Research and teaching laboratories coat small wafers, glass discs and chips with photoresist, a few dozen a day. Many have no room for a floor-standing coater and share one fume cupboard. They need a benchtop spin coater that one person can carry in, set with gloved hands and wash out without tools. A run has a slow spreading stage and a fast thinning stage.

The laboratory supplies a vacuum pump that draws 60 to 85 kPa below ambient. The coater switches the pump's mains. Liquid sucked in by mistake must not reach the pump. If suction or mains fails, the substrate must stay on.

We are an instrument maker with sheet-metal, machining, electronics and assembly shops. Suppliers cover castings, plastics, rubber, glass, metal forming, heat treatment, grinding and finishes.

| Item | Target or limit |
|---|---|
| Output | 500 a year |
| Making cost | €1,000 at most |
| Substrates | 6 mm chips to 100 mm wafers with a 32.5 mm flat; 50 g at 100 mm, 20 g from 50 to 90 mm, 0.2 g for chips up to 10 mm |
| Speed | 600 to 7,500 rpm, held within 2% |
| Stage time | up to 900 s each |
| Run-up | 4,000 rpm/s with the heaviest substrate |
| Film | even within ±3% |
| Suction lost | no start; standstill within 3 s |
| Waste held | 100 ml |
| Space, plugs and hose apart | 250 wide, 350 deep, 300 mm high |
| Mass without pump | 11 kg |
| Knocks | 90 N on controls or mains plug; 25 N sideways on the rim of whatever catches the spray |
| Mains | 100–240 V, IEC 60320 C14 inlet; pump to 300 W on a sheet F outlet |
| Pump hose | 6 mm outside |
| Surroundings | 10–35 °C; resist, acetone, isopropanol |
| Safety | IEC 61010-1 |

---

**What the spinning substrate asks for**

I set the top speed at 8,500 rpm (890 rad/s), for some margin. A 50 g disc lying 0.5 mm off centre then pulls 0.05 × 0.0005 × 890² = 20 N sideways; I design for 25 N. The panel and plug get 100 N and the bowl's rim 30 N.

The rotor without a substrate has about 6.3 × 10⁻⁵ kg m², mostly chuck. The disc adds ½ × 0.05 × 0.05² = 6.3 × 10⁻⁵. At 4,000 rpm/s (419 rad/s²) that takes 0.053 N m, and I allow 0.02 for seals and bearings. A 24 V, 75 W brushless motor is rated at 0.08 N m, barely above the sum, but can peak at 0.12. A brushed motor would be cheaper, but it sparks near solvent vapour.

**Bowl on the deck, drive in line below**

The bowl could be sunk into the case. That saves no height, because the drive still has to sit under it. It makes the case walls some 50 mm taller, and spills could run in round a 180 mm opening. So the bowl stands on the deck, which needs only a 20 mm hole and three for screws.

A belt would let the motor stand beside the spindle and lower the machine. Direct drive already comes to 258 mm against the 300 allowed, so a belt would only add side pull on the bearings.

**Suction through a turning shaft**

A hollow-shaft motor with a rotary union underneath would lead sucked-in resist through the motor, and the motor would be a special. I keep a stock motor and put a separate spindle above it, joined by a slit coupling.

Air passes from the chuck's grooves down a 5 mm bore and out of a 3 mm cross hole. It enters a gallery between two PTFE lip seals in an aluminium chamber. The outlet is cut 0.3 mm below the gallery's floor, so liquid drains. The hose falls to a manifold on the rear wall. Outside hang a filter with a clear 20 ml catch bowl and a check valve, so the level shows and the bowl unscrews by hand.

The seals run on a 9 mm track: π × 0.009 × 142 rev/s = 4.0 m/s, against 5 m/s allowed dry. The spindle is 420 stainless steel, hardened and ground there. Its bearings sit 25 mm apart and the chuck's face 53 mm above the upper one, so 25 N at the face loads that bearing with 78 N. At the cross hole, the spindle's weakest section, 625 N mm over about 22 mm³ gives some 30 MPa. Even trebled at the hole's edge, that is far below hardened 420's yield of over 1,000.

**A stiff, heavy stand**

Vibration would show in the film. The spindle unit therefore stands on a steel portal: a 12 mm base, two 15 mm supports and an 8 mm plate, about 3.2 kg together. The mass limit allows it. One 25 mm bore in the plate centres the motor's adapter from below and the chamber from above.

**Holding 6 to 100 mm**

One chuck can't serve all sizes, because a substrate must cover the grooves. There are three chucks (90, 46 and 22 mm) and two caps for chips, with faces of 4.8 and 9.6 mm. The 90 mm face lies 2.3 mm inside the wafer's flat. Its sealed circle of 83 mm holds with 308 N at 57 kPa, as the check valve takes 3 of the pump's 60. Chucks push onto a 10 mm nose over an O-ring, and a pin drops into a vee-mouthed slot, so changing them needs no tool.

**Keeping resist out of the drive**

The bowl's neck rises 7.5 mm above its floor and holds about 170 ml. A bowl that only rested there would tip at about 9 N: 6 N of bowl and lid × 82.5 / 52.5 mm. A finger-tight ring nut clamps it to a stainless collar. At 30 N the nut carries 30 × 52.5 / 82.5 = 19 N.

The collar's lip stands 16.5 mm above the deck, under a PTFE slinger on the spindle. The chuck's skirt overhangs neck and nut. A foam gasket under the deck keeps vapour from the case.

**When suction or mains fails**

A vacuum switch taps the top of the gallery and must close before a start. If suction is lost the controller brakes, aiming at 2 s from full speed: 1.26 × 10⁻⁴ × 890 / 2 = 0.056 N m. If the mains fails, the disc coasts for 1.26 × 10⁻⁴ × 890 / 0.02 = 5.6 s, longer if the seals drag less, while the check valve holds the suction in. At a permitted leak of 0.08 L/min, 7.5 ml enters a line that holds at least 20 ml while the catch bowl is empty. That costs about 38 of the 57 kPa. It costs more as the catch bowl fills, so that must be kept empty: with 7.5 ml in it, the 12.5 ml of room left can lose all 57. The vacuum switch closes at 40 kPa, which would leave 2 even with the bowl empty. It must be set higher, by the grip needed and the coasting measured. A level switch must bar a start, and brake a run, once the room left no longer keeps the substrate on; that level has to be worked out.

**Settings for gloved hands**

A touch screen suffers from wet gloves and needs menus. Four banks of three pushwheels show speed in tens of rpm and time in seconds, and keep their settings without power. Whether gloved fingers can work their 3 mm keys is to be tested. The panel leans back 15°.

**Processes for 500 a year**

- Case: laser-cut, folded and powder-coated DC01. A moulded housing would need a tool, and acetone attacks the common housing plastics.
- Stand: laser-cut steel blanks, milled only where parts seat, then zinc plated.
- Round parts: turned, with related seats cut in one holding where possible. The spindle has grinding reliefs and a centre seat, and its slot is wire-cut last.
- Bowl: spun from 0.6 mm stainless steel, which needs formers but no press tool. Its corners are therefore rounded.

**What we buy**

The cost limit decides the lid. Our own domed glass would need a bending form and tempered batches, so we buy an 18 cm pot lid with rim, vent and knob. Motor, enclosed supply, coupling, bearings, seals, filter, valves and switches are also stock items.

**Order of assembly**

1. Weld studs and press nuts into the chassis; add stays, feet, sockets, relay board and manifold.
2. Build the rotary joint: seals, spindle with upper bearing, retainer, wave washer, lower bearing, circlip.
3. Join motor, plate, joint and stand, add the driver board, and lower the unit in. Fit hose and supply, then the 24 V, motor and vacuum leads.
4. Fill the panel, wire its pushwheels and fit it, then wire mains, earth and control board. Each of the five earth wires has its own lug and nut.
5. Fit the cover with its collar, then filter, slinger, bowl, nut, chuck and lid.

**Check against the brief**

- Output: processes chosen for 500 a year; capacity to be tested.
- Cost: not costed; parts and hours have to be added up against the €1,000. The bought lid, spun bowl, folded case and stock motor serve it.
- Substrates: sizes met, with faces from 4.8 to 90 mm. Grip at full speed is to be tested.
- Speed and its 2%: to be tested; the range is set for 500 to 8,500 rpm, and the control firmware has yet to run.
- Stage time: the wheels set 999 s. A full-speed run that long is to be tested, as I estimate 100–130 °C at the seal tracks in 40 °C air. The bearings' grease bears 120 °C; if they run hotter, the seals must drag less or the chamber shed more heat.
- Run-up: to be tested; 0.073 N m needed, 0.08 rated.
- Film: to be tested.
- Suction lost: missed while nothing watches the catch bowl's level and the vacuum switch closes at 40 kPa. The level switch's place has to be worked out, and its level from the grip that full speed asks for. Standstill is to be tested, also that the substrate stays on until it stands, with and without mains. The vacuum switch can't see a blocked spindle bore or a blocked port in chuck or chip cap, so the vacuum button is pressed in twice before each start. The first time the chuck is bare, or for a chip carries only its cap, and the switch must stay open with the pump running for twice as long as it took to close over a wafer, from a vented line, when the coater was set up with that pump. A blocked line has less to empty and would close it sooner. The pump then rests with the vent valve open while the substrate is laid on and centred. The second time the switch must close under it, and within the time of the first test.
- Waste: met, about 170 ml for 100. The bowl has no drain and is lifted out without tools.
- Liquid kept from the pump: missed. What is sucked in is kept back only until the 20 ml catch bowl is full. A float valve must then shut the line to the pump. A float that bears acetone has to be found, and whether it takes a larger bowl has to be worked out.
- Space: met, 219 × 301 × 258 mm over screw heads, check valve and knob, within 250 × 350 × 300.
- Mass: met, about 9 kg of 11.
- Knocks: to be tested on bowl, panel and plug. The working above covers only the pull on the bowl's nut.
- Mains, pump outlet and hose: interfaces met, but missed for many 300 W pumps at 100 V. There a 300 W pump draws at least 3 A and the supply at least 1.2 A; at power factors below 0.84, which are common, they overload the 5 A fuse. Fuse and 6 A rocker must be sized for the real currents; whether they bear the pump's starting current is to be tested.
- Surroundings: to be tested for temperature, and the powder coat for acetone. Wetted materials are chosen for resist, acetone and isopropanol; acids would need another chuck. Acrylic panes, a polycarbonate rocker and ABS buttons wouldn't bear splashes of acetone on the panel, so the panes are glass, the rocker polyamide and the buttons acetal. The polycarbonate lamps end 0.8 mm behind glass discs of 8 mm, whose ground inner side glows.
- Safety: missed at the lid, otherwise to be tested. The lid has no switch, so that resist can be dispensed during the slow stage; nothing stops a fast stage with it off. A lid switch must hold the rotor to a safe spreading speed, still to be set, until the lid is on and locked. The lock must keep it on while the rotor turns faster, even if the mains fails. How it grips the bought lid, and what tells it without mains that the rotor has slowed, have to be worked out. Relay and rocker also spark, in a vented case; whether solvent vapour can gather there has to be settled before release.

The slinger stops drips and spray but only slows vapour. The gasket and upper lip seal must do the rest.

The model that follows doesn't have the level switch, the higher setting of the vacuum switch, the float valve or the lid's switch and lock. Each of them holds up its release: the level switch, the vacuum switch's setting and the lid's lock keep the substrate from hitting someone, the float valve keeps solvent from the pump.

design.py (build123d, millimetres) builds the pieces and their assembly, and ends with product, the parts list, where each made piece names the folder of its shop programs. Its other words: bodies: what moves as one, the first standing still; joins: how the copies of a body hold; joints: a tree, each at 0 in the pose drawn; after: joints that move first; holds_by: the pair that keeps a setting, or hand, or load; lifts_off: kept on by its weight, or free to be pulled out; loose: taken away before the rest moves; flexible: thin and springy; cables: drawn only; order: each copy with the way it comes from, and how far; show: about six seconds of the product at work; comes_out: pulls right out; along: threaded on before the wire is fixed; beside: lies by the product; prop: only held or worked on; yearly: how many are made in a year; spec: the ratings, loads, sizes and flows of such a product; drives: what moves each axis; tools: tool points with their payload; harnesses: wires and cables with their ends, holds and runs, cut to length. Part 1 of 4:

FILE: design.py
"""Benchtop two-stage spin coater for substrates of 5 to 100 mm, 8,500 rpm."""

import math

from build123d import *


LEAST_RPM, MOST_RPM, RAMP = 500, 8500, 5000

# ---------------------------------------------------------------- standard parts, by their thread
CLEAR = {3: 3.4, 4: 4.5, 5: 5.5}  # clearance holes
PITCH = {3: 0.5, 4: 0.7, 5: 0.8, 26: 1.5, 28: 1}
COUNTERBORE_D, COUNTERBORE_DEPTH = {4: 8, 5: 10}, {4: 6, 5: 5.5}
CLINCH_HOLE, CLINCH_SHANK = {3: 4.2, 4: 5.4}, 0.9
CLINCH_D, CLINCH_H = {3: 6.3, 4: 7.9}, {3: 1.5, 4: 2}
PAN_HEAD = {3: (5.6, 2.4), 4: (8, 3.1), 5: (9.5, 3.7)}  # ISO 7045: across, high
TRUSS_HEAD = (6.9, 1.9)  # JIS B 1111, M3
CAP_HEAD = {4: (7, 3), 5: (8.5, 4)}  # ISO 4762: head, key
SUNK_HEAD = 6.72  # ISO 10642, M3
FLAT_HEAD, FLAT_SINK, FLAT_CLEAR = 5.5, 6.3, 3.6  # ISO 7046, M3; its countersink, ISO 15065, and hole
SIDE_SCREW_L, PANEL_SCREW_L = 6, 8
WASHER_BORE, WASHER_D, WASHER_T = {4: 4.3, 5: 5.3}, {4: 9, 5: 10}, {4: 0.8, 5: 1}  # ISO 7089
WIDE_WASHER_D, WIDE_WASHER_T = 12, 1  # ISO 7093, M4
TOOTHED_WASHER_D, TOOTHED_WASHER_T = 8, 0.8  # DIN 6798 A, M4, as tightened
NUT_FLATS, NUT_H = 7, 3.2  # ISO 4032, M4
WELD_NUT_FLATS, WELD_NUT_H = 10, 4  # DIN 929, M5
STANDOFF_FLATS, STANDOFF_THREAD, WELD_STANDOFF_D = 5.5, 6, 6
G18_D, G18_PITCH, G18_CORE = 9.73, 0.907, 8.8  # ISO 228 G1/8
G18_STUB, M5_STUB = 6, 4  # threads of the fittings
G18_TAP, M5_TAP = G18_STUB + 1.5, M5_STUB + 1.5
G18_END, M5_END = (G18_D, G18_STUB, 13, 4), (5, M5_STUB, 10, 2.5)  # thread, its length, flats, bore

# ---------------------------------------------------------------- case (z from its underside)
WIDTH, DEPTH, CASE_H = 215, 240, 136
SLOPE = 15
AXIS_Y = 145

# Cover
COVER_T, COVER_BEND, NOSE_R = 1.5, 1.5, 10
COVER_HOLE = 20
LIP_W, LIP_H = 204, 15  # folded down behind the rear wall
LIP_SCREW_AT = [(x, CASE_H - 9) for x in (-65, 0, 65)]
SIDE_SCREW_Y, SIDE_SCREW_Z, SIDE_HOLE = (37, 221), 8, 3.8
LABEL_W, LABEL_H, LABEL_T, LABEL_AT = 75, 49, 0.2, (137, 67)
ROUND_LABEL_D, ROUND_LABEL_AT = 25, (88, 55)

# Feet
FOOT_H, FOOT_TOP_D, FOOT_SOLE_D, FOOT_EDGE_R = 18, 30, 24, 2.5
FOOT_BORE, FOOT_WEB = 14, 6
FOOT_SLEEVE_D, FOOT_SLEEVE_L = 6, 5  # the screw tightens on it
FOOT_X, FOOT_Y = 83, (34, 216)
FOOT_AT = [(x, y) for x in (-FOOT_X, FOOT_X) for y in FOOT_Y]

# Chassis
CHASSIS_T, CHASSIS_BEND = 2, 2
COVER_PLAY = 0.5  # a side, for two coats of powder and the folds; the cover's sides spring in with 7 N and lie tight
CHASSIS_W = WIDTH - 2 * (COVER_T + COVER_PLAY)
WALL_W, WALL_H = CHASSIS_W, CASE_H - COVER_T - COVER_BEND
REAR_Y = DEPTH - COVER_T
FLANGE_H, FLANGE_FRONT_Y, FLANGE_REAR_Y = 16, 22, 230
FRAME_W, FRAME_LOW_V, FRAME_HIGH_V = 192, 10.5, 123.5  # the opening behind the panel
FRAME_EAR_U, FRAME_EAR_V, FRAME_RELIEF = 82, 16.5, 7
VENT_L, VENT_W, VENT_PITCH = 30, 3, 7
REAR_VENTS, REAR_VENT_AT, REAR_VENT_WEB = 7, (-68, 39), 4  # two columns, away from the catch bowl
FLOOR_VENTS = [(40, 13), (AXIS_Y, 7)]  # y and slots of each row, the second under the motor

# Stays from the side flanges to the top of the front frame
STAY_T, STAY_BEND, STAY_X = 1.5, 1.5, CHASSIS_W / 2 - CHASSIS_T
STAY_SCREW_Y, STAY_SCREW_Z, STAY_MARGIN = (48, 73), 10, 5.5
STAY_TAB_W, STAY_NECK, STAY_HEAD, STAY_CORNER = 12, 8, 24, 3

# ---------------------------------------------------------------- front panel (u across, v up from its lower edge, w outward)
PANEL_H, PANEL_T = 138, 2
PANEL_Y, PANEL_Z = 9, 0.5
PANEL_SCREW_U, PANEL_SCREW_V = 87, (10, 130)
PANEL_SCREW_AT = [(u, v) for u in (-PANEL_SCREW_U, PANEL_SCREW_U) for v in PANEL_SCREW_V]
ROWS = (100, 60)  # speed above, time below

# Readouts
DISPLAY_U = -62
DISPLAY_AT = [(DISPLAY_U, v) for v in ROWS]
DISPLAY_W, DISPLAY_H, DISPLAY_T = 37.7, 19, 8  # type 5631
DIGITS, DIGIT_PITCH, DIGIT_LEAN = 3, 12.7, 8
DIGIT_W, DIGIT_H, SEGMENT_W = 6.5, 13, 1.2
WINDOW_W, WINDOW_H, WINDOW_CORNER = 41, 23, 1
PANE_LAP, PANE_T = 2.5, 2  # the pane lies behind the panel

# Pushwheel banks
LOW_BANK_U, HIGH_BANK_U = 0, 46
BANK_AT = [(u, v) for u in (LOW_BANK_U, HIGH_BANK_U) for v in ROWS]
BANK_FACE_W, BANK_FACE_H = 31, 24
BANK_EDGE, BANK_CROWN, BANK_CROWN_H = 2, 3.5, 10
BANK_W, BANK_H, BANK_DEPTH, BANK_TAIL, BANK_PLAY = 28, 22, 26, 7, 0.4
BUS_D, BUS_V, COMMON_V = 0.8, (-7, -4, -1, 2), 6  # four wires join the decades' outputs; each decade has its own common
WHEEL_PITCH, WHEEL_WINDOW_W, WHEEL_WINDOW_H = 8, 4.6, 8
WHEEL_U = (-WHEEL_PITCH, 0, WHEEL_PITCH)
WHEEL_D, WHEEL_W, WHEEL_AXLE, WHEEL_SUNK = 15, 5, 3, 4.8
KEY_SIDE, KEY_V, KEY_OUT = 3, 8, 5.5
KEY_L, KEY_TRAVEL = 4.5, 2

# Buttons and lamps
BUTTON_U, BUTTON_V = 87, {"Pause": 101, "Vacuum": 61, "Start": 31}
BUTTON_D, BUTTON_HOLE, BUTTON_OUT = 9, 10, 4
SWITCH_SIDE, PLUNGER_SIDE, BUTTON_TRAVEL = 8.5, 3, 2
LUG_W, LUG_T = 0.7, 0.5  # the lugs that keep keys and plungers in
LAMP_D, LAMP_HOLE, STAGE_LAMP_V, LAMP_OVER_BUTTON = 3, 3.6, 83, 15
LAMP_L, LAMP_SPACER, LAMP_PANE_D = 5.2, 4, 8  # the lamps end behind panes of their own
RUN_LAMP_AT = [(LOW_BANK_U, STAGE_LAMP_V), (HIGH_BANK_U, STAGE_LAMP_V), (BUTTON_U, BUTTON_V["Pause"] + LAMP_OVER_BUTTON)]
VACUUM_LAMP_AT = (BUTTON_U, BUTTON_V["Vacuum"] + LAMP_OVER_BUTTON)
LAMP_AT = [*RUN_LAMP_AT, VACUUM_LAMP_AT]

# Power rocker
ROCKER_AT, ROCKER_TILT = (-70, 19), 12
BEZEL_W, BEZEL_H, BEZEL_T = 21, 15, 2
PADDLE_W, PADDLE_H = 15.5, 10.5
ROCKER_W, ROCKER_H, ROCKER_DEPTH = 19, 12.7, 11
ROCKER_HOLE_W, ROCKER_HOLE_H = 19.4, 13.2  # 19.2 x 13 when coated
ROCKER_POLES = {"1": (3.5, 0), "2": (-3.5, 0)}
BARB_H, BARB_L, BARB_W = 0.7, 4, 3  # also on the banks

# ---------------------------------------------------------------- boards
BOARD_T, BOARD_HOLE, BOARD_CORNER = 1.6, 3.2, 2
CONTROL_W, CONTROL_LOW_V, CONTROL_HIGH_V, CONTROL_GAP = 189, 32, 122, 12
CONTROL_HOLE = 3.7  # the board is set on its welded posts until the buttons stand free
CONTROL_TAB_U, CONTROL_TAB_V = 76, 23  # carries the start button
CONTROL_POST_U, CONTROL_POST_V = (-89, -27, 75), (42, 117)
CONTROL_POST_AT = [(u, v) for u in CONTROL_POST_U for v in CONTROL_POST_V]
BANK_SOCKET_ASIDE = {LOW_BANK_U: -23, HIGH_BANK_U: 23}
DRIVER_W, DRIVER_H, DRIVER_HOLES, DRIVER_GAP, DRIVER_UP = 110, 62, (88, 44), 8, 3
RELAY_W, RELAY_H, RELAY_HOLES, RELAY_GAP, RELAY_AT = 62, 44, (54, 36), 8, (0, 50)

# Leads between the boards and what they serve, pin by pin: net, colour
FEED = [("+24V", "red"), ("GND", "black")]
PUMP_LEADS = [("L1", "black"), (None, None), ("PUMP", "brown")]  # the middle post is left out
PHASES = [("U", "yellow"), ("V", "green"), ("W", "blue")]
HALL = [("+5V", "red"), ("GND", "black"), ("HALL_A", "yellow"), ("HALL_B", "green"), ("HALL_C", "blue")]
LINK = [("+5V", "red"), ("GND", "black"), ("PWM", "orange"), ("ENABLE", "yellow"),
        ("TACH", "green"), ("PUMP_ON", "grey"), ("VENT", "violet"), ("VAC_OK", "white")]
VACUUM_LEADS = {"relay": [("+24VA", "red"), ("COIL", "grey")],
                "valve": [("+24VA", "red"), ("VALVE", "violet")],
                "switch": [("VAC_FEED", "orange"), ("VAC_OK", "white")]}
BCD, RAINBOW = ["BCD1", "BCD2", "BCD4", "BCD8"], ["brown", "red", "orange", "yellow", "green", "blue", "violet"]
BANK_LEADS = [list(zip(BCD + [f"DIGIT{3 * n + d}" for d in (1, 2, 3)], RAINBOW)) for n in range(len(BANK_AT))]

# Sockets of the boards: reference, JST family, place, way of the row, leads. Those of the control board are on its back
SOCKETS = {
    "Driver board": {"supply": ("J1", "VH", (-48, -8), -90, FEED),
                     "motor": ("J2", "VH", (-23, -21), 0, PHASES),
                     "hall": ("J3", "XH", (0, -22), 0, HALL),
                     "link": ("J4", "XH", (-22, 28), 0, LINK),
                     "vacuum": ("J5", "XH", (26, 28), 0, sum(VACUUM_LEADS.values(), []))},
    "Relay board": {"mains": ("J1", "VH", (-18, 0), -90, PUMP_LEADS),
                    "coil": ("J2", "XH", (26, 2), -90, VACUUM_LEADS["relay"])},
    "Control board": {"link": ("J5", "XH", (68, sum(ROWS) / 2), 0, LINK),
                      **{f"bank {n}": (f"J{n}", "PH", (u + BANK_SOCKET_ASIDE[u], v), 90, BANK_LEADS[n - 1]) for n, (u, v) in enumerate(BANK_AT, 1)}},
}

# ---------------------------------------------------------------- rear wall and floor
# Inlet, IEC 60320 C14 with fuse drawer, and the pump's outlet, IEC 60320 sheet F
INLET_AT, INLET_W, INLET_H, INLET_L = (-55, 102), 27, 31, 18
OUTLET_AT, OUTLET_W, OUTLET_H, OUTLET_L = (2, 102), 30, 24, 20
SOCKET_SCREWS, SOCKET_FLANGE, SOCKET_PLAY = 40, 3, 0.5
INLET_POLES = {"L": (-7, -2), "N": (7, -2), "PE": (0, 2)}  # seen from outside, earth up
OUTLET_POLES = {pole: (-x, y) for pole, (x, y) in INLET_POLES.items()}
INLET_MOUTH, OUTLET_MOUTH, OUTLET_CORE = (24.5, 16.5, 4.5), (28, 20.5, 5.5), (23, 15.5, 4.5)  # wide, high, bevel
INLET_MOUTH_V, INLET_DEEP = 5, 16
INLET_PIN_T, INLET_PIN_W, INLET_PIN_L = 2, 4, {"L": 12, "N": 12, "PE": 15}
DRAWER_W, DRAWER_H, DRAWER_V, DRAWER_SEAM_W, DRAWER_SEAM_DEPTH = 24.5, 9.5, -10, 0.5, 2
OUTLET_DEEP, OUTLET_SLOT = 18, (2.5, 5)
TAB_T, TAB_W, TAB_L = 0.8, 4.8, 7  # flat terminal

# Earth studs, ISO 13918 PT M4, and tabs, DIN 46244
EARTH_AT, EARTH_STUD_L, EARTH_FLANGE_D, EARTH_FLANGE_T = [(-93, 116), (-50, 73)], 16, 5.5, 0.8
EARTH_WIRES = [("inlet", "supply", "cover"), ("outlet", "panel")]  # from each stud's foot: one wire to a lug, one lug to a nut
RING_T = 0.8
EARTH_LUG_PITCH = RING_T + TOOTHED_WASHER_T + NUT_H
EARTH_TAB_W, EARTH_TAB_L, EARTH_TAB_FOOT_D, EARTH_TAB_FOOT_T = 6.3, 10, 8, 1
PANEL_TAB_AT, COVER_TAB_AT = (-45, 19), (-80, 72)

# Power supply, on its side with the terminals to the front
SUPPLY_T, SUPPLY_L, SUPPLY_H, SUPPLY_AT = 30, 129, 97, (-85, 80)
SUPPLY_SCREW_AT, SUPPLY_TAP = [(0, 32), (-9, 109), (9, 109)], 5
SUPPLY_LEDGE, SUPPLY_LEDGE_T, SUPPLY_POLES, SUPPLY_PITCH = 14, 6, 7, 9.5
SUPPLY_STRIP, SUPPLY_BARRIER = (12, 8), (1.2, 12, 14)
SUPPLY_VENTS = (36, 9, 3, 9)  # pitches, counts

# Vacuum line
MANIFOLD_W, MANIFOLD_L, MANIFOLD_H, MANIFOLD_CORNER = 30, 18, 26, 1.5
MANIFOLD_X, PORT_HOLE, HOSE_FALL = 72, 16, 12
MANIFOLD_SCREW_AT, MANIFOLD_TAP = [(-10, -8.5), (10, 8.5)], 9.5
BRANCH_Z, BRANCH_RISE = 10, 30  # the vent valve's branch rises, so that it drains
HOSE_D, FITTING_D, FITTING_L = 6, 9.8, 17
PUMP_FITTING_D, PUMP_FITTING_L = 12, 26
FILTER_D, FILTER_L, FILTER_SWIVEL_L = 18, 42, 10
FILTER_CAP_D, FILTER_CAP_DROP, ELEMENT_D = 30, 16, 10
TRAP_D, TRAP_H, TRAP_BORE, TRAP_FLOOR = 28, 56, 22, 2  # the catch bowl holds 20 ml below the cap
TRAP_THREAD, TRAP_THREAD_L, TRAP_TAP = 26, 8, 9  # M26 x 1.5
VACUUM_SWITCH_D, VACUUM_SWITCH_L = 20, 30
VALVE_D, VALVE_L = 16, 30

# Mounts for cable ties
TIE_MOUNT_SIDE, TIE_MOUNT_H, TIE_SLOT_W, TIE_SLOT_H = 12.5, 3.2, 3, 1.3
SUPPLY_TIE_AT, BASE_TIE_AT, REAR_TIE_AT = [(85, 88), (15, 88)], [(-24, 68), (24, 68), (24, 84)], (46, 78)
PLATE_TIE_AT, SUPPLY_TOP_TIE_AT = (40, -17), (0, 90)

# ---------------------------------------------------------------- drive unit
EDGE = 0.3  # broken edges
LEAD_IN_W, LEAD_IN_L = 0.4, 0.7  # 30 degrees, into a seat
DRILL_POINT = 0.3  # its height to its diameter

# Motor, 57 frame
MOTOR_D, MOTOR_L, FRONT_BELL_L, REAR_BELL_L = 57, 55, 10, 18
RATED_TORQUE, PEAK_TORQUE = 0.08, 0.12  # N m; the ramp takes 0.04 with the large chuck and a wafer, 0.07 with the payload; seals and bearings 0.02
PILOT_D, PILOT_H, PILOT_PLAY = 25, 2, 0.03
MOTOR_PCD, MOTOR_TAP = 38, 8
GROMMET_W, GROMMET_L, GROMMET_H, MOTOR_LEAD_Z = 20, 6, 8, 13 - MOTOR_L
SHAFT_D, SHAFT_L, SHAFT_PLAY, SHAFT_FLAT, SHAFT_FLAT_L = 8, 21, 0.02, 3.5, 15
FLAT_TURNS = (180, 270)  # flats and set screws face the left and the front

# Stand: base plate, two supports and the motor plate
BASE_W, BASE_L, BASE_T = 132, 150, 12
BASE_AHEAD, BASE_CORNER, BASE_WELL = 11, 5, 62
BASE_SCREW_X, BASE_SCREW_Y = 57, 65
BASE_SCREW_AT = [(x, y - BASE_AHEAD) for x in (-BASE_SCREW_X, BASE_SCREW_X) for y in (-BASE_SCREW_Y, BASE_SCREW_Y)]
SUPPORT_T, SUPPORT_L, SUPPORT_H, SUPPORT_X = 15, 100, 62, 40.5
SUPPORT_WINDOW_L, SUPPORT_WINDOW_H, SUPPORT_WINDOW_R = 40, 30, 8
SUPPORT_SCREW_Y, SUPPORT_TAP, STANDOFF_TAP = (-32, 32), 12, STANDOFF_THREAD + 1.5
SUPPORT_SCREW_AT = [(x, y) for x in (-SUPPORT_X, SUPPORT_X) for y in SUPPORT_SCREW_Y]
BASE_SEAT_W, BASE_SEAT = SUPPORT_T + 1.5, 1  # plate to EN 10029 is up to 1 over
PLATE_W, PLATE_L, PLATE_T, PLATE_CORNER = 2 * SUPPORT_X + SUPPORT_T, SUPPORT_L, 8, 3
PLATE_BORE = PILOT_D  # H7

# Motor adapter and damping pad
SPIGOT_D, SPIGOT_H, COUPLING_ROOM = PLATE_BORE - PILOT_PLAY, 3, 22.5  # also of the chamber
ADAPTER_H = 12
PAD_T, PAD_BORE, PAD_NOTCH = 1, 45, 9.5  # four washers in its notches are the stop that the screws tighten on

# Rotary vacuum joint
CHAMBER_D, CHAMBER_H = 38, 44.6
CHAMBER_FLANGE_D, CHAMBER_FLANGE_H, CHAMBER_PCD = 59, 10, 48
GALLERY_D, GALLERY_H = 12, 7
PORT_D, SENSE_D, PORT_FACE, PORT_SPOT = 3, 2, 17.5, 13
RETAINER_T, RETAINER_SPIGOT, RETAINER_BORE, RETAINER_PLAY = 3, 1.3, 14.5, 0.1
RETAINER_PCD, RETAINER_TAP = 29, 6.5
RETAINER_GAP = 0.3  # under its flange, so that its spigot always bears on the ring
BEARING_D, RING_GAP = 22, 0.6
UPPER_BEARING_BORE, UPPER_RING_D, UPPER_BEARING_W = 10, 13.8, 6  # 6900
LOWER_BEARING_BORE, LOWER_RING_D, LOWER_BEARING_W = 8, 12.5, 7  # 608
JOURNAL_FIT, SEAT_FIT = 0.005, 0.01  # journals k5, seats H7
SEAT_D = BEARING_D + SEAT_FIT
RELIEF_D, RELIEF_H = 19, 1  # clears an inner ring
SEAL_BORE, SEAL_D, SEAL_W = 9, 16, 4
SEAL_HEEL, SEAL_HEEL_PLAY, SEAL_LIP_Z, SEAL_WALL = 1.5, 0.2, 2.6, 0.6
SEAL_LIP_GRIP, SEAL_SEAT_GRIP = 0.4, 0.08
WAVE_BORE, WAVE_D, WAVE_T, WAVE_GAP, WAVE_SQUEEZE = 17, 21.6, 0.25, 1.2, 0.2
CIRCLIP_GROOVE, CIRCLIP_GROOVE_W, CIRCLIP_D, CIRCLIP_T = 7.6, 0.9, 10.6, 0.8  # DIN 471, 8 mm

# Its stack from the top down: z from the top of the motor plate
RETAINER_Z = CHAMBER_H + RETAINER_GAP
SHOULDER_Z = RETAINER_Z - RETAINER_SPIGOT
UPPER_BEARING_Z = SHOULDER_Z - UPPER_BEARING_W
RELIEF_Z = UPPER_BEARING_Z - RELIEF_H
UPPER_SEAL_Z = RELIEF_Z - 1 - SEAL_W
LOWER_SEAL_Z = UPPER_SEAL_Z - GALLERY_H
SENSE_Z = UPPER_SEAL_Z - EDGE - SENSE_D / 2  # the vacuum switch's tap, above what the spindle throws out
CROSS_HOLE_Z = SENSE_Z - PORT_D
DRAIN_Z = LOWER_SEAL_Z - EDGE + PORT_D / 2  # the outlet reaches below the gallery's floor
LOWER_FLOOR_Z = LOWER_SEAL_Z - SEAL_W - EDGE
LOWER_BEARING_Z = LOWER_FLOOR_Z - WAVE_GAP - LOWER_BEARING_W
CIRCLIP_Z = LOWER_BEARING_Z - CIRCLIP_T

# Coupling
COUPLING_D, COUPLING_L, COUPLING_Z = 20, 26, -3.5
COUPLING_HUB, COUPLING_RELIEF = 7.5, 9
COUPLING_SLITS, COUPLING_SLIT, COUPLING_PITCH, COUPLING_BRIDGE = 5, 0.8, 2, 2
LOWER_SET_SCREW_Z, UPPER_SET_SCREW_Z = COUPLING_Z - (COUPLING_L - COUPLING_HUB) / 2, COUPLING_Z + (COUPLING_L - COUPLING_HUB) / 2
SET_SCREW_L, KEY_HOLE = 6, 4.5

# Three chucks on one hub: z from the floor of their socket
CHUCK_Z = 90  # over the motor plate
CHUCK_D, CHUCK_RIM, CHUCK_LAND = 90, 2, 3.5  # wafer chuck 100, 2.3 inside the wafer's flat; 60 kPa hold with 325 N
MEDIUM_CHUCK_D, MEDIUM_CHUCK_RIM = 46, 3  # wafer chuck 50.8, for substrates from 50; 70 N
SMALL_CHUCK_D, SMALL_CHUCK_RIM, SMALL_CHUCK_LAND = 22, 3, 1.25  # for substrates from 23, and slides; 18 N
CHUCK_FACE, CHUCK_DISC, CHUCK_WAIST, CHUCK_BORE_L = 4, 5, 20, 15.5
CHUCK_SKIRT_D, CHUCK_SKIRT_WALL, CHUCK_SKIRT_H = 46, 1.5, 13
CHUCK_SKIRT_DROP, CHUCK_SKIRT_RISE = 11.5, 2
CHUCK_HEM_Z, CHUCK_DISC_Z = -CHUCK_BORE_L - CHUCK_SKIRT_DROP, CHUCK_FACE - CHUCK_DISC
CHUCK_ROOF_Z = CHUCK_HEM_Z + CHUCK_SKIRT_H + CHUCK_SKIRT_RISE
PIN_D, PIN_L, PIN_Z, PIN_HOLE = 2.5, 18, -5.5, 2.48
GROOVE_W, GROOVE_DEPTH, GROOVE_PITCH = 1.5, 0.5, 7
GROOVE_SPOKES, GROOVE_WELL = 6, 5
SPARE_X, SPARE_Y = 26, 264  # the two that aren't in use stand on the bench behind the case
WAFER_D, WAFER_T, WAFER_FLAT = 100, 0.525, 32.5

# Two caps for chips, which the small chuck centres and holds by suction: z from that chuck's face
CHIP_FACE_D = 4.8  # for chips from 5; 0.6 N
LARGE_CHIP_FACE_D = 9.6  # for chips from 10; 3.3 N
CHIP_CAP_D, CHIP_CAP_BORE = 26, SMALL_CHUCK_D + 0.15
CHIP_CAP_RIM, CHIP_CAP_H, CHIP_LAND = 1.5, 5, 0.6
SPARE_CAP_X = -66

# Spindle
TAIL_Z, SPINDLE_TOP_Z = UPPER_SET_SCREW_Z - COUPLING_HUB / 2, CHUCK_Z - 0.5
TAIL_D, LOWER_JOURNAL_D, JOURNAL_D = SHAFT_D - SHAFT_PLAY, LOWER_BEARING_BORE + JOURNAL_FIT, UPPER_BEARING_BORE + JOURNAL_FIT
TRACK_Z, TRACK_LEAD = LOWER_BEARING_Z + LOWER_BEARING_W, 1.8  # flats and circlip groove pass inside the lips, and a cone opens them
WAIST_D, WAIST_W, WAIST_LEAD = 8.2, PORT_D + 0.4, 1.2  # keeps the cross hole's edges off the upper lip
SHOULDER_D, SHOULDER_L, SPINDLE_D = 12.5, 0.8, 14
SPINDLE_LEAD_W, SPINDLE_LEAD_L, JOURNAL_LEAD = 0.5, 1.2, 0.5
UNDERCUT_DEPTH, UNDERCUT_W = 0.2, 1.2  # for the grinding wheel
SOCKET_D, NOSE_PLAY = 10, 0.03
NOSE_D, NOSE_Z = SOCKET_D - NOSE_PLAY, CHUCK_Z - CHUCK_BORE_L  # the chuck seats on the ground face round the nose
NOSE_SLOT_W, NOSE_SLOT_DEPTH, NOSE_SLOT_R, NOSE_MOUTH_W = 3, 7.5, 0.5, 8.4
NOSE_CENTRE_D = 6.5  # 60 degrees, for the grinder's centre
NOSE_SEAL_BORE, NOSE_SEAL_CORD, NOSE_SEAL_Z = 8, 1, SPINDLE_TOP_Z - 10  # O-ring
NOSE_GROOVE_D, NOSE_GROOVE_W = 8.4, 1.3
SPINDLE_BORE, SPINDLE_BORE_L = 5, SPINDLE_TOP_Z - CROSS_HOLE_Z + 1  # it ends within the cross hole, and keeps no liquid

# The collar that carries the bowl, its nut, and the gasket under it
COLLAR_D, COLLAR_H, COLLAR_BORE, COLLAR_EDGE = 38.4, 7.5, SPINDLE_D + 3, 2.2
COLLAR_PCD, COLLAR_SCREW_L, COLLAR_TAP = 29.5, 5, 4.3
COLLAR_THREAD, COLLAR_THREAD_TOP, THREAD_LEAD = 28, 13.5, 0.6  # M28 x 1
COLLAR_RELIEF_D, COLLAR_RELIEF_W = 26.4, 1.5
COLLAR_LIP_D, COLLAR_LIP_H, DRIP_FALL = 19.5, 16.5, 0.5  # the tops of collar and nut fall outward
COLLAR_SPIGOT_D, COLLAR_SPIGOT_H = COVER_HOLE - 0.4, COVER_T
BOWL_NUT_D, BOWL_NUT_H = 38, 5
GASKET_D, GASKET_T, GASKET_NOTCH = 32, 5, 7.5

# Slinger over the collar's lip; nut and bowl lift off past it: z from its seat on the spindle
SLINGER_SEAT_D, SLINGER_GRIP, SLINGER_LEAD = 13, 0.2, 0.2  # PTFE creeps, and grows away from the warm spindle
SLINGER_GAP, SLINGER_WALL, SLINGER_H, SLINGER_DROP = 1.5, 1.5, 3, 2.5
SLINGER_D = COLLAR_LIP_D + 2 * (SLINGER_GAP + SLINGER_WALL)
SLINGER_Z = NOSE_Z - 0.5 - SLINGER_H  # over the motor plate

# ---------------------------------------------------------------- bowl, and lid (z from the bowl's flange)
BOWL_D, BOWL_H, BOWL_HEEL, BOWL_FLANGE_D = 177, 52.5, 6, 183
BOWL_T = 0.6
NECK_D, NECK_H, NECK_HOLE, NECK_R = 38.8, COLLAR_H, COLLAR_THREAD + 0.5, 2.4

# The lid is a bought pot lid: tempered glass in its rim, with a vent
RIM_D, RIM_H, RIM_LIP_D, RIM_R = 185, 5, 180, 1.5
TRIM_T, RIM_SKIRT_D, RIM_SKIRT_H, RIM_RETURN = 0.5, 174.6, 6, 2.5
GLASS_T, DOME_R, DOME_TOP = RIM_H - 2 * TRIM_T, 210, 24
GLASS_HOLE = 6.2
VENT_R, VENT_ANGLE = 64, -48
EYELET_D, EYELET_BORE, EYELET_HEAD = 9, 5, 1
EYELET_BARREL, EYELET_WASHER_T = 6, 1  # a soft washer lies between the glass and the eyelet's rolled tail
EYELET_GRIP = GLASS_T + 0.1  # the flat washer bridges the hollow of the dome

# Knob on its skirt; its heights count from the skirt's top
SKIRT_D, SKIRT_FLAT_D, SKIRT_R = 54, 31, 12
SKIRT_EDGE_Z, SKIRT_TOP, SKIRT_GAP = 24, 28, 0.1
SKIRT_FOOT_Z = DOME_TOP - DOME_R + math.sqrt(DOME_R**2 - (SKIRT_D / 2 - TRIM_T)**2) + SKIRT_GAP
KNOB_NECK_D, KNOB_NECK_H, KNOB_NECK_R = 27, 3, 2
KNOB_BELLY_D, KNOB_BELLY_H, KNOB_BELLY_R = 37, 11, 8
KNOB_D, KNOB_STEP_H, KNOB_STEP_R, KNOB_SHELL_H = 39, 1.2, 0.8, 18.5
CAP_Z, CAP_H, CAP_CROWN, CAP_CROWN_R = 15, 6, 2.5, 70
KNOB_PAD_D, KNOB_PAD_T, KNOB_SCREW_L = 22, 4, 16
LID_WASHER_D, LID_WASHER_T, LID_WASHER_SQUEEZE = 12, 1.5, 0.2

# ---------------------------------------------------------------- places
UP = (Align.CENTER, Align.CENTER, Align.MIN)
DOWN = (Align.CENTER, Align.CENTER, Align.MAX)
FLIP = Rot(180, 0, 0)
OUT = Vector(0, -math.cos(math.radians(SLOPE)), math.sin(math.radians(SLOPE)))
FRONT_FACE = Plane((0, PANEL_Y, PANEL_Z), x_dir=(1, 0, 0), z_dir=OUT)
FRAME_BACK = FRONT_FACE.offset(-PANEL_T - CHASSIS_T)
REAR_FACE = Plane((0, REAR_Y - CHASSIS_T, 0), x_dir=(1, 0, 0), z_dir=(0, -1, 0))  # its inner side
TOP_Z, FLOOR_Z = FOOT_H + CASE_H, FOOT_H + CHASSIS_T
SUPPORT_Z = FLOOR_Z + BASE_T - BASE_SEAT
PLATE_Z = SUPPORT_Z + SUPPORT_H
JOINT_Z = PLATE_Z + PLATE_T
ADAPTER_Z = PLATE_Z - ADAPTER_H
MOTOR_Z = ADAPTER_Z - WASHER_T[4]
MANIFOLD_AT = (MANIFOLD_X, JOINT_Z + DRAIN_Z - HOSE_FALL - FOOT_H)
SOCKET_SCREW_AT = [(x + side * SOCKET_SCREWS / 2, z) for x, z in (INLET_AT, OUTLET_AT) for side in (-1, 1)]
STAY_SCREWS = [Pos(side * CHASSIS_W / 2, y, STAY_SCREW_Z) * Rot(0, side * 90, 0) for side in (1, -1) for y in STAY_SCREW_Y]
COLLAR_HOLES = PolarLocations(COLLAR_PCD / 2, 3, 90).locations
MOTOR_HOLES = PolarLocations(MOTOR_PCD / 2, 4).locations
CHAMBER_HOLES = PolarLocations(CHAMBER_PCD / 2, 4, 45).locations
RETAINER_HOLES = PolarLocations(RETAINER_PCD / 2, 3, 90).locations
FLATS = [Rot(0, 0, turn) * Rot(0, 90, 0) for turn in FLAT_TURNS]  # z points away from the axis
SET_SCREWS = [Pos(0, 0, z) * flat for z in (LOWER_SET_SCREW_Z, UPPER_SET_SCREW_Z) for flat in FLATS]
VALVE_BRANCH = Rot(0, 0, -BRANCH_RISE) * Pos(-MANIFOLD_H / 2, 0, BRANCH_Z) * Rot(0, -90, 0)
DRAIN_PORT = Pos(PORT_FACE, 0, DRAIN_Z) * Rot(0, 90, 0)
SENSE_PORT = Pos(0, -PORT_FACE, SENSE_Z) * Rot(90, 0, 0)
VENT = Pos(0, 0, DOME_TOP - DOME_R) * Rot(0, 0, VENT_ANGLE) * Rot(0, math.degrees(math.asin(VENT_R / DOME_R)), 0) * Pos(0, 0, DOME_R)


# ---------------------------------------------------------------- sketches and cutters
def outline(corners):
    """A sketch through corners (x, y), each rounded if it has a third number."""
    with BuildSketch() as sketch:
        Polygon([corner[:2] for corner in corners], align=None)
        for x, y, radius in (corner for corner in corners if len(corner) == 3):
            fillet(sketch.vertices().sort_by_distance((x, y))[0], radius)
    return sketch.face()


def other_side(path, thickness):
    """The far side of a sheet that lies to the left of a path of corners."""
    points = [Vector(*c[:2]) for c in path]
    ways, side = [(b - a).normalized() for a, b in zip(points, points[1:])], []
    for k, point in enumerate(points):
        a, b = ways[max(k - 1, 0)], ways[min(k, len(ways) - 1)]
        moved = point + Vector(-a.Y - b.Y, a.X + b.X) * (thickness / (1 + a.dot(b)))
        side.append((moved.X, moved.Y, *[r - math.copysign(thickness, a.cross(b).Z) for r in path[k][2:]]))
    return side


def sheet_section(path, thickness):
    return outline(path + other_side(path, thickness)[::-1])


def bevel(d, z, across, along):
    """The two corners of a chamfer where diameter d meets the face at z: on the face, then on the diameter."""
    return [(d / 2 + across, z), (d / 2, z + along)]


def tap_drill(d, depth):
    """The room of a blind tapped hole below z = 0: thread, three pitches of core hole, drill point."""
    core, floor = (d - PITCH[d]) / 2, depth + 3 * PITCH[d]
    with BuildPart() as hole:
        section = outline([(0, 0), (d / 2, 0), (d / 2, -depth), (core, -depth), (core, -floor), (0, -floor - 2 * DRILL_POINT * core)])
        revolve(Plane.XZ * section, Axis.Z)
    return hole.part


def barb(side):
    """A catch on a wall at y = side that springs out behind the front panel."""
    with BuildPart() as catch:
        section = outline([(side, -PANEL_T), (side + BARB_H, -PANEL_T), (side, -PANEL_T - BARB_L)])
        extrude(Plane.YZ * section, amount=BARB_W / 2, both=True)
    return catch.part


def corners_of(size):
    return [(x * size[0] / 2, y * size[1] / 2) for x in (-1, 1) for y in (-1, 1)]


# ---------------------------------------------------------------- case
def make_cover():
    """Its lip is screwed to the top of the rear wall, and leads a plug's push or pull into its sides."""
    half, bend = WIDTH / 2, COVER_BEND + COVER_T
    lean = (CASE_H - bend) * math.tan(math.radians(SLOPE))
    with BuildPart() as cover:
        section = sheet_section([(half, 0), (half, CASE_H, bend), (-half, CASE_H, bend), (-half, 0)], COVER_T)
        extrude(Plane.XZ * section, amount=-DEPTH)
        side = outline([(0, 0, NOSE_R), (DEPTH, 0, COVER_T), (DEPTH, CASE_H), (lean, CASE_H), (lean, CASE_H - bend)])
        extrude(Plane.YZ * side, amount=WIDTH, both=True, mode=Mode.INTERSECT)
        with BuildSketch(Plane.YZ):
            with Locations([(y, SIDE_SCREW_Z) for y in SIDE_SCREW_Y]):
                Circle(SIDE_HOLE / 2)
        extrude(amount=half, both=True, mode=Mode.SUBTRACT)
        with BuildSketch(Plane.XY.offset(CASE_H)):
            with Locations((0, AXIS_Y)):
                Circle(COVER_HOLE / 2)
                with Locations(COLLAR_HOLES):
                    Circle(CLEAR[3] / 2)
            with Locations((0, DEPTH)):
                Rectangle(LIP_W + COVER_T, 2 * bend)
                with GridLocations(LIP_W + COVER_T, 0, 2, 1):  # reliefs at the lip's ends
                    SlotCenterToCenter(2 * bend, COVER_T, rotation=90)
        extrude(amount=-COVER_T, mode=Mode.SUBTRACT)
        lip = sheet_section([(DEPTH, CASE_H - LIP_H), (DEPTH, CASE_H, bend), (DEPTH - LIP_H, CASE_H)], COVER_T)
        extrude(Plane.YZ * lip, amount=LIP_W / 2, both=True)
        fillet(cover.edges(Select.LAST).filter_by(Axis.Y).group_by(Axis.Z)[0], COVER_T)
        with BuildSketch(Plane.XZ.offset(-DEPTH)):
            with Locations(LIP_SCREW_AT):
                Circle(SIDE_HOLE / 2)
        extrude(amount=COVER_T, mode=Mode.SUBTRACT)
    return cover.part


def make_chassis():
    """Floor with the rear wall, the sloping front frame and two side flanges folded up."""
    bend = CHASSIS_BEND + CHASSIS_T
    flat = CHASSIS_W / 2 - bend
    frame = FRONT_FACE.offset(-PANEL_T)
    top = frame.from_local_coords((0, PANEL_H))
    toe = frame.origin.Y - frame.origin.Z * math.tan(math.radians(SLOPE))
    with BuildPart() as chassis:
        flange = sheet_section([(flat, 0), (CHASSIS_W / 2, 0, bend), (CHASSIS_W / 2, FLANGE_H)], CHASSIS_T)
        extrude(Plane.XZ.offset(-FLANGE_REAR_Y) * flange, amount=FLANGE_REAR_Y - FLANGE_FRONT_Y)
        mirror(about=Plane.YZ)
        trough = sheet_section([(top.Y, top.Z), (toe, 0, bend), (REAR_Y, 0, bend), (REAR_Y, WALL_H)], CHASSIS_T)
        extrude(Plane.YZ * trough, amount=flat, both=True)
        for plane, height in ((frame, PANEL_H), (REAR_FACE, WALL_H)):
            with BuildSketch(plane):
                with Locations((0, FRAME_RELIEF)):
                    RectangleRounded(WALL_W, height - FRAME_RELIEF, COVER_BEND, align=(Align.CENTER, Align.MIN))
            extrude(amount=-CHASSIS_T)
        with BuildSketch(frame):
            right = [(FRAME_EAR_U, FRAME_LOW_V, 1), (FRAME_EAR_U, FRAME_EAR_V, 2), (FRAME_W / 2, FRAME_EAR_V, 2), (FRAME_W / 2, FRAME_HIGH_V, 2)]
            add(outline(right + [(-u, v, r) for u, v, r in reversed(right)]))
            with Locations(PANEL_SCREW_AT):
                Circle(CLINCH_HOLE[3] / 2)
        extrude(amount=-CHASSIS_T, mode=Mode.SUBTRACT)
        with BuildSketch(REAR_FACE):
            with Locations(INLET_AT):
                RectangleRounded(INLET_W + SOCKET_PLAY, INLET_H + SOCKET_PLAY, 2)
            with Locations(OUTLET_AT):
                RectangleRounded(OUTLET_W + SOCKET_PLAY, OUTLET_H + SOCKET_PLAY, 2)
            with Locations(SOCKET_SCREW_AT + LIP_SCREW_AT):
                Circle(CLINCH_HOLE[3] / 2)
            with Locations(RELAY_AT), Locations(corners_of(RELAY_HOLES)):
                Circle(CLINCH_HOLE[3] / 2)
            with Locations(MANIFOLD_AT):
                Circle(PORT_HOLE / 2)
                with Locations(MANIFOLD_SCREW_AT):
                    Circle(CLEAR[4] / 2)
            with Locations(REAR_VENT_AT), GridLocations(VENT_L + REAR_VENT_WEB, VENT_PITCH, 2, REAR_VENTS):
                SlotOverall(VENT_L, VENT_W)
        extrude(amount=-CHASSIS_T, mode=Mode.SUBTRACT)
        with BuildSketch():
            with Locations(FOOT_AT):
                Circle(CLINCH_HOLE[4] / 2)
            with Locations((0, AXIS_Y)), Locations(BASE_SCREW_AT):
                Circle(CLEAR[5] / 2)
            with Locations(SUPPLY_AT), Locations(SUPPLY_SCREW_AT):
                Circle(CLEAR[3] / 2)
            for y, slots in FLOOR_VENTS:
                with Locations((0, y)), GridLocations(VENT_PITCH, 0, slots, 1):
                    SlotOverall(VENT_L, VENT_W, rotation=90)
        extrude(amount=CHASSIS_T, mode=Mode.SUBTRACT)
        with BuildSketch(Plane.YZ):
            with Locations([(y, SIDE_SCREW_Z) for y in SIDE_SCREW_Y]):
                Circle(CLINCH_HOLE[3] / 2)
        extrude(amount=WIDTH / 2, both=True, mode=Mode.SUBTRACT)
        with Locations(STAY_SCREWS):
            CounterSinkHole(FLAT_CLEAR / 2, FLAT_SINK / 2, CHASSIS_T, counter_sink_angle=90)
    return chassis.part


def make_right_stay():
    """Takes a push on the panel; the upper panel screw goes into its tab."""
    bend, middle = STAY_BEND + STAY_T, max(PANEL_SCREW_V)
    low, high = middle - STAY_TAB_W / 2, middle + STAY_TAB_W / 2

    def behind(v, depth):
        return tuple(FRAME_BACK.from_local_coords((0, v, -depth)))[1:]

    with BuildPart() as stay:
        foot = [(y, STAY_SCREW_Z - STAY_MARGIN, STAY_CORNER) for y in (min(STAY_SCREW_Y) - STAY_MARGIN, max(STAY_SCREW_Y) + STAY_MARGIN)]
        head = [(*behind(high, STAY_HEAD), STAY_CORNER), behind(high, bend), behind(low, bend), (*behind(low, STAY_NECK), STAY_CORNER)]
        with BuildSketch(Plane.YZ.offset(STAY_X)):
            add(outline(foot + head))
            with Locations([(y, STAY_SCREW_Z) for y in STAY_SCREW_Y]):
                Circle(CLINCH_HOLE[3] / 2, mode=Mode.SUBTRACT)
        extrude(amount=-STAY_T)
        tab = sheet_section([(STAY_X, -STAY_NECK), (STAY_X, 0, bend), (PANEL_SCREW_U - STAY_MARGIN, 0)], STAY_T)
        extrude(FRAME_BACK.location * Pos(0, middle) * Plane.XZ.location * tab, amount=STAY_TAB_W / 2, both=True)
        with BuildSketch(FRAME_BACK):
            with Locations((PANEL_SCREW_U, middle)):
                Circle(CLINCH_HOLE[3] / 2)
        extrude(amount=-STAY_T, mode=Mode.SUBTRACT)
    return stay.part


def make_left_stay():
    return mirror(make_right_stay(), about=Plane.YZ)


def make_front_panel():
    with BuildPart() as panel:
        with BuildSketch():
            with Locations((0, PANEL_H / 2)):
                RectangleRounded(WALL_W, PANEL_H, COVER_BEND)
            with Locations(DISPLAY_AT):
                RectangleRounded(WINDOW_W, WINDOW_H, WINDOW_CORNER, mode=Mode.SUBTRACT)
            with Locations(BANK_AT):
                Rectangle(BANK_W + BANK_PLAY, BANK_H + BANK_PLAY, mode=Mode.SUBTRACT)
            with Locations(ROCKER_AT):
                Rectangle(ROCKER_HOLE_W, ROCKER_HOLE_H, mode=Mode.SUBTRACT)
            with Locations([(BUTTON_U, v) for v in BUTTON_V.values()]):
                Circle(BUTTON_HOLE / 2, mode=Mode.SUBTRACT)
            with Locations(LAMP_AT):
                Circle(LAMP_HOLE / 2, mode=Mode.SUBTRACT)
        extrude(amount=-PANEL_T)
        with Locations(PANEL_SCREW_AT):
            CounterSinkHole(FLAT_CLEAR / 2, FLAT_SINK / 2, counter_sink_angle=90)
    return panel.part


def make_readout_window():
    """A smoked glass pane at the bottom of the panel's opening; it keeps splashes from the readout."""
    with BuildPart() as window:
        with BuildSketch():
            RectangleRounded(WINDOW_W + 2 * PANE_LAP, WINDOW_H + 2 * PANE_LAP, WINDOW_CORNER)
        extrude(amount=PANE_T)
    return window.part


def make_foot():
    web = FOOT_H - FOOT_WEB
    with BuildPart() as foot:
        section = outline([(FOOT_BORE / 2 + 0.5, 0), (FOOT_SOLE_D / 2, 0, FOOT_EDGE_R), (FOOT_TOP_D / 2, FOOT_H),
                           (FOOT_SLEEVE_D / 2, FOOT_H), (FOOT_SLEEVE_D / 2, web), (FOOT_BORE / 2, web, 0.5)])
        revolve(Plane.XZ * section, Axis.Z)
    return foot.part


def make_rating_label():
    with BuildPart() as label:
        with BuildSketch():
            RectangleRounded(LABEL_W, LABEL_H, 1)
        extrude(amount=LABEL_T)
    return label.part


def make_round_label():
    with BuildPart() as label:
        Cylinder(ROUND_LABEL_D / 2, LABEL_T, align=UP)
    return label.part


# ---------------------------------------------------------------- drive unit
def make_base_plate():
    """The supports stand in two shallow milled seats; air rises past the motor's tail through the well."""
    with BuildPart() as base:
        with BuildSketch():
            with Locations((0, -BASE_AHEAD)):
                RectangleRounded(BASE_W, BASE_L, BASE_CORNER)
            Circle(BASE_WELL / 2, mode=Mode.SUBTRACT)
        extrude(amount=BASE_T)
        with Locations([(x, -BASE_AHEAD, BASE_T) for x in (-SUPPORT_X, SUPPORT_X)]):
            Box(BASE_SEAT_W, BASE_L, BASE_SEAT, align=DOWN, mode=Mode.SUBTRACT)
        with Locations(BASE_SCREW_AT):
            Hole(5 / 2)
        with Locations([Pos(*at) * FLIP for at in SUPPORT_SCREW_AT]):
            CounterBoreHole(CLEAR[5] / 2, COUNTERBORE_D[5] / 2, COUNTERBORE_DEPTH[5])
    return base.part


def make_motor_support():
    """Air reaches the motor through its window."""
    with BuildPart() as support:
        with BuildSketch(Plane.YZ):
            with Locations((0, SUPPORT_H / 2)):
                Rectangle(SUPPORT_L, SUPPORT_H)
                RectangleRounded(SUPPORT_WINDOW_L, SUPPORT_WINDOW_H, SUPPORT_WINDOW_R, mode=Mode.SUBTRACT)
        extrude(amount=SUPPORT_T / 2, both=True)
        with Locations([(0, y) for y in SUPPORT_SCREW_Y]), Locations(FLIP, Pos(0, 0, SUPPORT_H)):
            add(tap_drill(5, SUPPORT_TAP), mode=Mode.SUBTRACT)
        with Locations(Pos(SUPPORT_T / 2, 0, SUPPORT_H / 2) * Plane.YZ.location), Locations(corners_of(DRIVER_HOLES)):
            add(tap_drill(3, STANDOFF_TAP), mode=Mode.SUBTRACT)
    return support.part


def make_motor_plate():
    """One bore centres the motor's adapter from below and the chamber from above."""
    with BuildPart() as plate:
        with BuildSketch():
            RectangleRounded(PLATE_W, PLATE_L, PLATE_CORNER)
            Circle(PLATE_BORE / 2, mode=Mode.SUBTRACT)
        extrude(amount=PLATE_T)
        chamfer(plate.edges().filter_by(Plane.XY), EDGE)
        with Locations((0, 0, PLATE_T)):
            with Locations(SUPPORT_SCREW_AT):
                Hole(CLEAR[5] / 2)
            with Locations(MOTOR_HOLES):
                CounterBoreHole(CLEAR[4] / 2, COUNTERBORE_D[4] / 2, COUNTERBORE_DEPTH[4])
            with Locations(CHAMBER_HOLES):
                Hole(4 / 2)
    return plate.part


# Turned profiles: radius and z, each from its end of the piece inward
ADAPTER_OUTSIDE = bevel(MOTOR_D, 0, -EDGE, EDGE)
ADAPTER_TOP = [*bevel(SPIGOT_D, ADAPTER_H + SPIGOT_H, -EDGE, -EDGE), (SPIGOT_D / 2, ADAPTER_H), *bevel(MOTOR_D, ADAPTER_H, -EDGE, -EDGE)]
ADAPTER_INSIDE = [*bevel(PLATE_BORE, 0, EDGE, EDGE), (PLATE_BORE / 2, PILOT_H),
                  (COUPLING_ROOM / 2, PILOT_H), (COUPLING_ROOM / 2, ADAPTER_H + SPIGOT_H)]


def make_motor_adapter():
    """Houses the coupling's lower half; its recess takes the 57 frame's pilot."""
    with BuildPart() as adapter:
        revolve(Plane.XZ * outline(ADAPTER_OUTSIDE + ADAPTER_TOP[::-1] + ADAPTER_INSIDE[::-1]), Axis.Z)
        with Locations(MOTOR_HOLES):
            Hole(CLEAR[4] / 2)
    return adapter.part

def make_damping_pad():
    """Squeezed by a fifth against the rim of the motor's face, it damps the end bell; it doesn't isolate the motor."""
    with BuildPart() as pad:
        with BuildSketch():
            Circle(MOTOR_D / 2 - 1)
            Circle(PAD_BORE / 2, mode=Mode.SUBTRACT)
            with Locations(MOTOR_HOLES):
                Circle(PAD_NOTCH / 2, mode=Mode.SUBTRACT)
        extrude(amount=PAD_T)
    return pad.part


CHAMBER_BODY = [*bevel(CHAMBER_D, CHAMBER_H, -EDGE, -EDGE), (CHAMBER_D / 2, CHAMBER_FLANGE_H, 1),
                *bevel(CHAMBER_FLANGE_D, CHAMBER_FLANGE_H, -EDGE, -EDGE)]
CHAMBER_FOOT = [*bevel(SPIGOT_D, -SPIGOT_H, -EDGE, EDGE), (SPIGOT_D / 2, 0), *bevel(CHAMBER_FLANGE_D, 0, -EDGE, EDGE)]
UPPER_SEATS = [*bevel(SEAT_D, CHAMBER_H, LEAD_IN_W, -LEAD_IN_L), (SEAT_D / 2, UPPER_BEARING_Z),
               (RELIEF_D / 2, UPPER_BEARING_Z), (RELIEF_D / 2, RELIEF_Z),
               *bevel(SEAL_D, RELIEF_Z, LEAD_IN_W, -LEAD_IN_L), (SEAL_D / 2, UPPER_SEAL_Z)]
LOWER_SEATS = [*bevel(COUPLING_ROOM, -SPIGOT_H, EDGE, EDGE), (COUPLING_ROOM / 2, LOWER_BEARING_Z - 1 - LEAD_IN_L),
               (SEAT_D / 2, LOWER_BEARING_Z - 1), (SEAT_D / 2, LOWER_FLOOR_Z),
               *bevel(SEAL_D, LOWER_FLOOR_Z, LEAD_IN_W, LEAD_IN_L), (SEAL_D / 2, LOWER_SEAL_Z)]


def make_vacuum_chamber():
    """Fixed half of the rotary joint: a gallery between two lip seals, between two bearings.
    It drains to the filter, and the vacuum switch senses it ahead of fitting, hose and filter."""
    gallery = [(GALLERY_D / 2, UPPER_SEAL_Z), (GALLERY_D / 2, LOWER_SEAL_Z)]
    with BuildPart() as chamber:
        revolve(Plane.XZ * outline(CHAMBER_FOOT + CHAMBER_BODY[::-1] + UPPER_SEATS + gallery + LOWER_SEATS[::-1]), Axis.Z)
        for port, d in ((DRAIN_PORT, PORT_D), (SENSE_PORT, SENSE_D)):
            with Locations(port):
                Cylinder(PORT_SPOT / 2, CHAMBER_D / 2, align=UP, mode=Mode.SUBTRACT)
                Cylinder(d / 2, PORT_FACE, align=DOWN, mode=Mode.SUBTRACT)
                add(tap_drill(5, M5_TAP), mode=Mode.SUBTRACT)
        with Locations((0, 0, UPPER_SET_SCREW_Z)), Locations(FLATS):
            Cylinder(KEY_HOLE / 2, CHAMBER_FLANGE_D, align=UP, mode=Mode.SUBTRACT)
        with Locations((0, 0, CHAMBER_H)), Locations(RETAINER_HOLES):
            add(tap_drill(3, RETAINER_TAP), mode=Mode.SUBTRACT)
        with Locations(CHAMBER_HOLES):
            Hole(CLEAR[4] / 2)
    return chamber.part


RETAINER_OUTSIDE = [*bevel(BEARING_D - RETAINER_PLAY, -RETAINER_SPIGOT, -EDGE, EDGE), ((BEARING_D - RETAINER_PLAY) / 2, 0),
                    *bevel(CHAMBER_D, 0, -EDGE, EDGE)]
RETAINER_INSIDE = [(RELIEF_D / 2, -RETAINER_SPIGOT), (RELIEF_D / 2, 0), (RETAINER_BORE / 2, 0)]


def make_bearing_retainer():
    """Clamps the upper bearing's outer ring, and closes round the spindle with a narrow gap."""
    top = [(CHAMBER_D / 2, RETAINER_T), (RETAINER_BORE / 2, RETAINER_T)]
    with BuildPart() as retainer:
        revolve(Plane.XZ * outline(RETAINER_OUTSIDE + top + RETAINER_INSIDE[::-1]), Axis.Z)
        with Locations((0, 0, RETAINER_T)), Locations(RETAINER_HOLES):
            CounterSinkHole(CLEAR[3] / 2, SUNK_HEAD / 2, counter_sink_angle=90)
    return retainer.part


NOSE_GROOVES = {"O-ring groove": (NOSE_GROOVE_D, NOSE_GROOVE_W, NOSE_SEAL_Z),  # diameter, width, middle
                "nose's relief": (SOCKET_D - 2 * UNDERCUT_DEPTH, UNDERCUT_W, NOSE_Z + UNDERCUT_W / 2)}
TAIL_GROOVES = {"circlip groove": (CIRCLIP_GROOVE, CIRCLIP_GROOVE_W, CIRCLIP_Z + CIRCLIP_GROOVE_W / 2),
                "seal track's relief": (SEAL_BORE - 2 * UNDERCUT_DEPTH, UNDERCUT_W, UPPER_BEARING_Z - UNDERCUT_W / 2),
                "journal's relief": (UPPER_BEARING_BORE - 2 * UNDERCUT_DEPTH, UNDERCUT_W, SHOULDER_Z - UNDERCUT_W / 2)}
SLOT_SIDE = [(NOSE_SLOT_W / 2, SPINDLE_TOP_Z - NOSE_SLOT_DEPTH, NOSE_SLOT_R), (NOSE_SLOT_W / 2, SPINDLE_TOP_Z - (NOSE_MOUTH_W - NOSE_SLOT_W) / 2),
             (NOSE_MOUTH_W / 2 + 1, SPINDLE_TOP_Z + 1)]
DRIVE_SLOT = SLOT_SIDE + [(-x, *rest) for x, *rest in reversed(SLOT_SIDE)]  # x and z
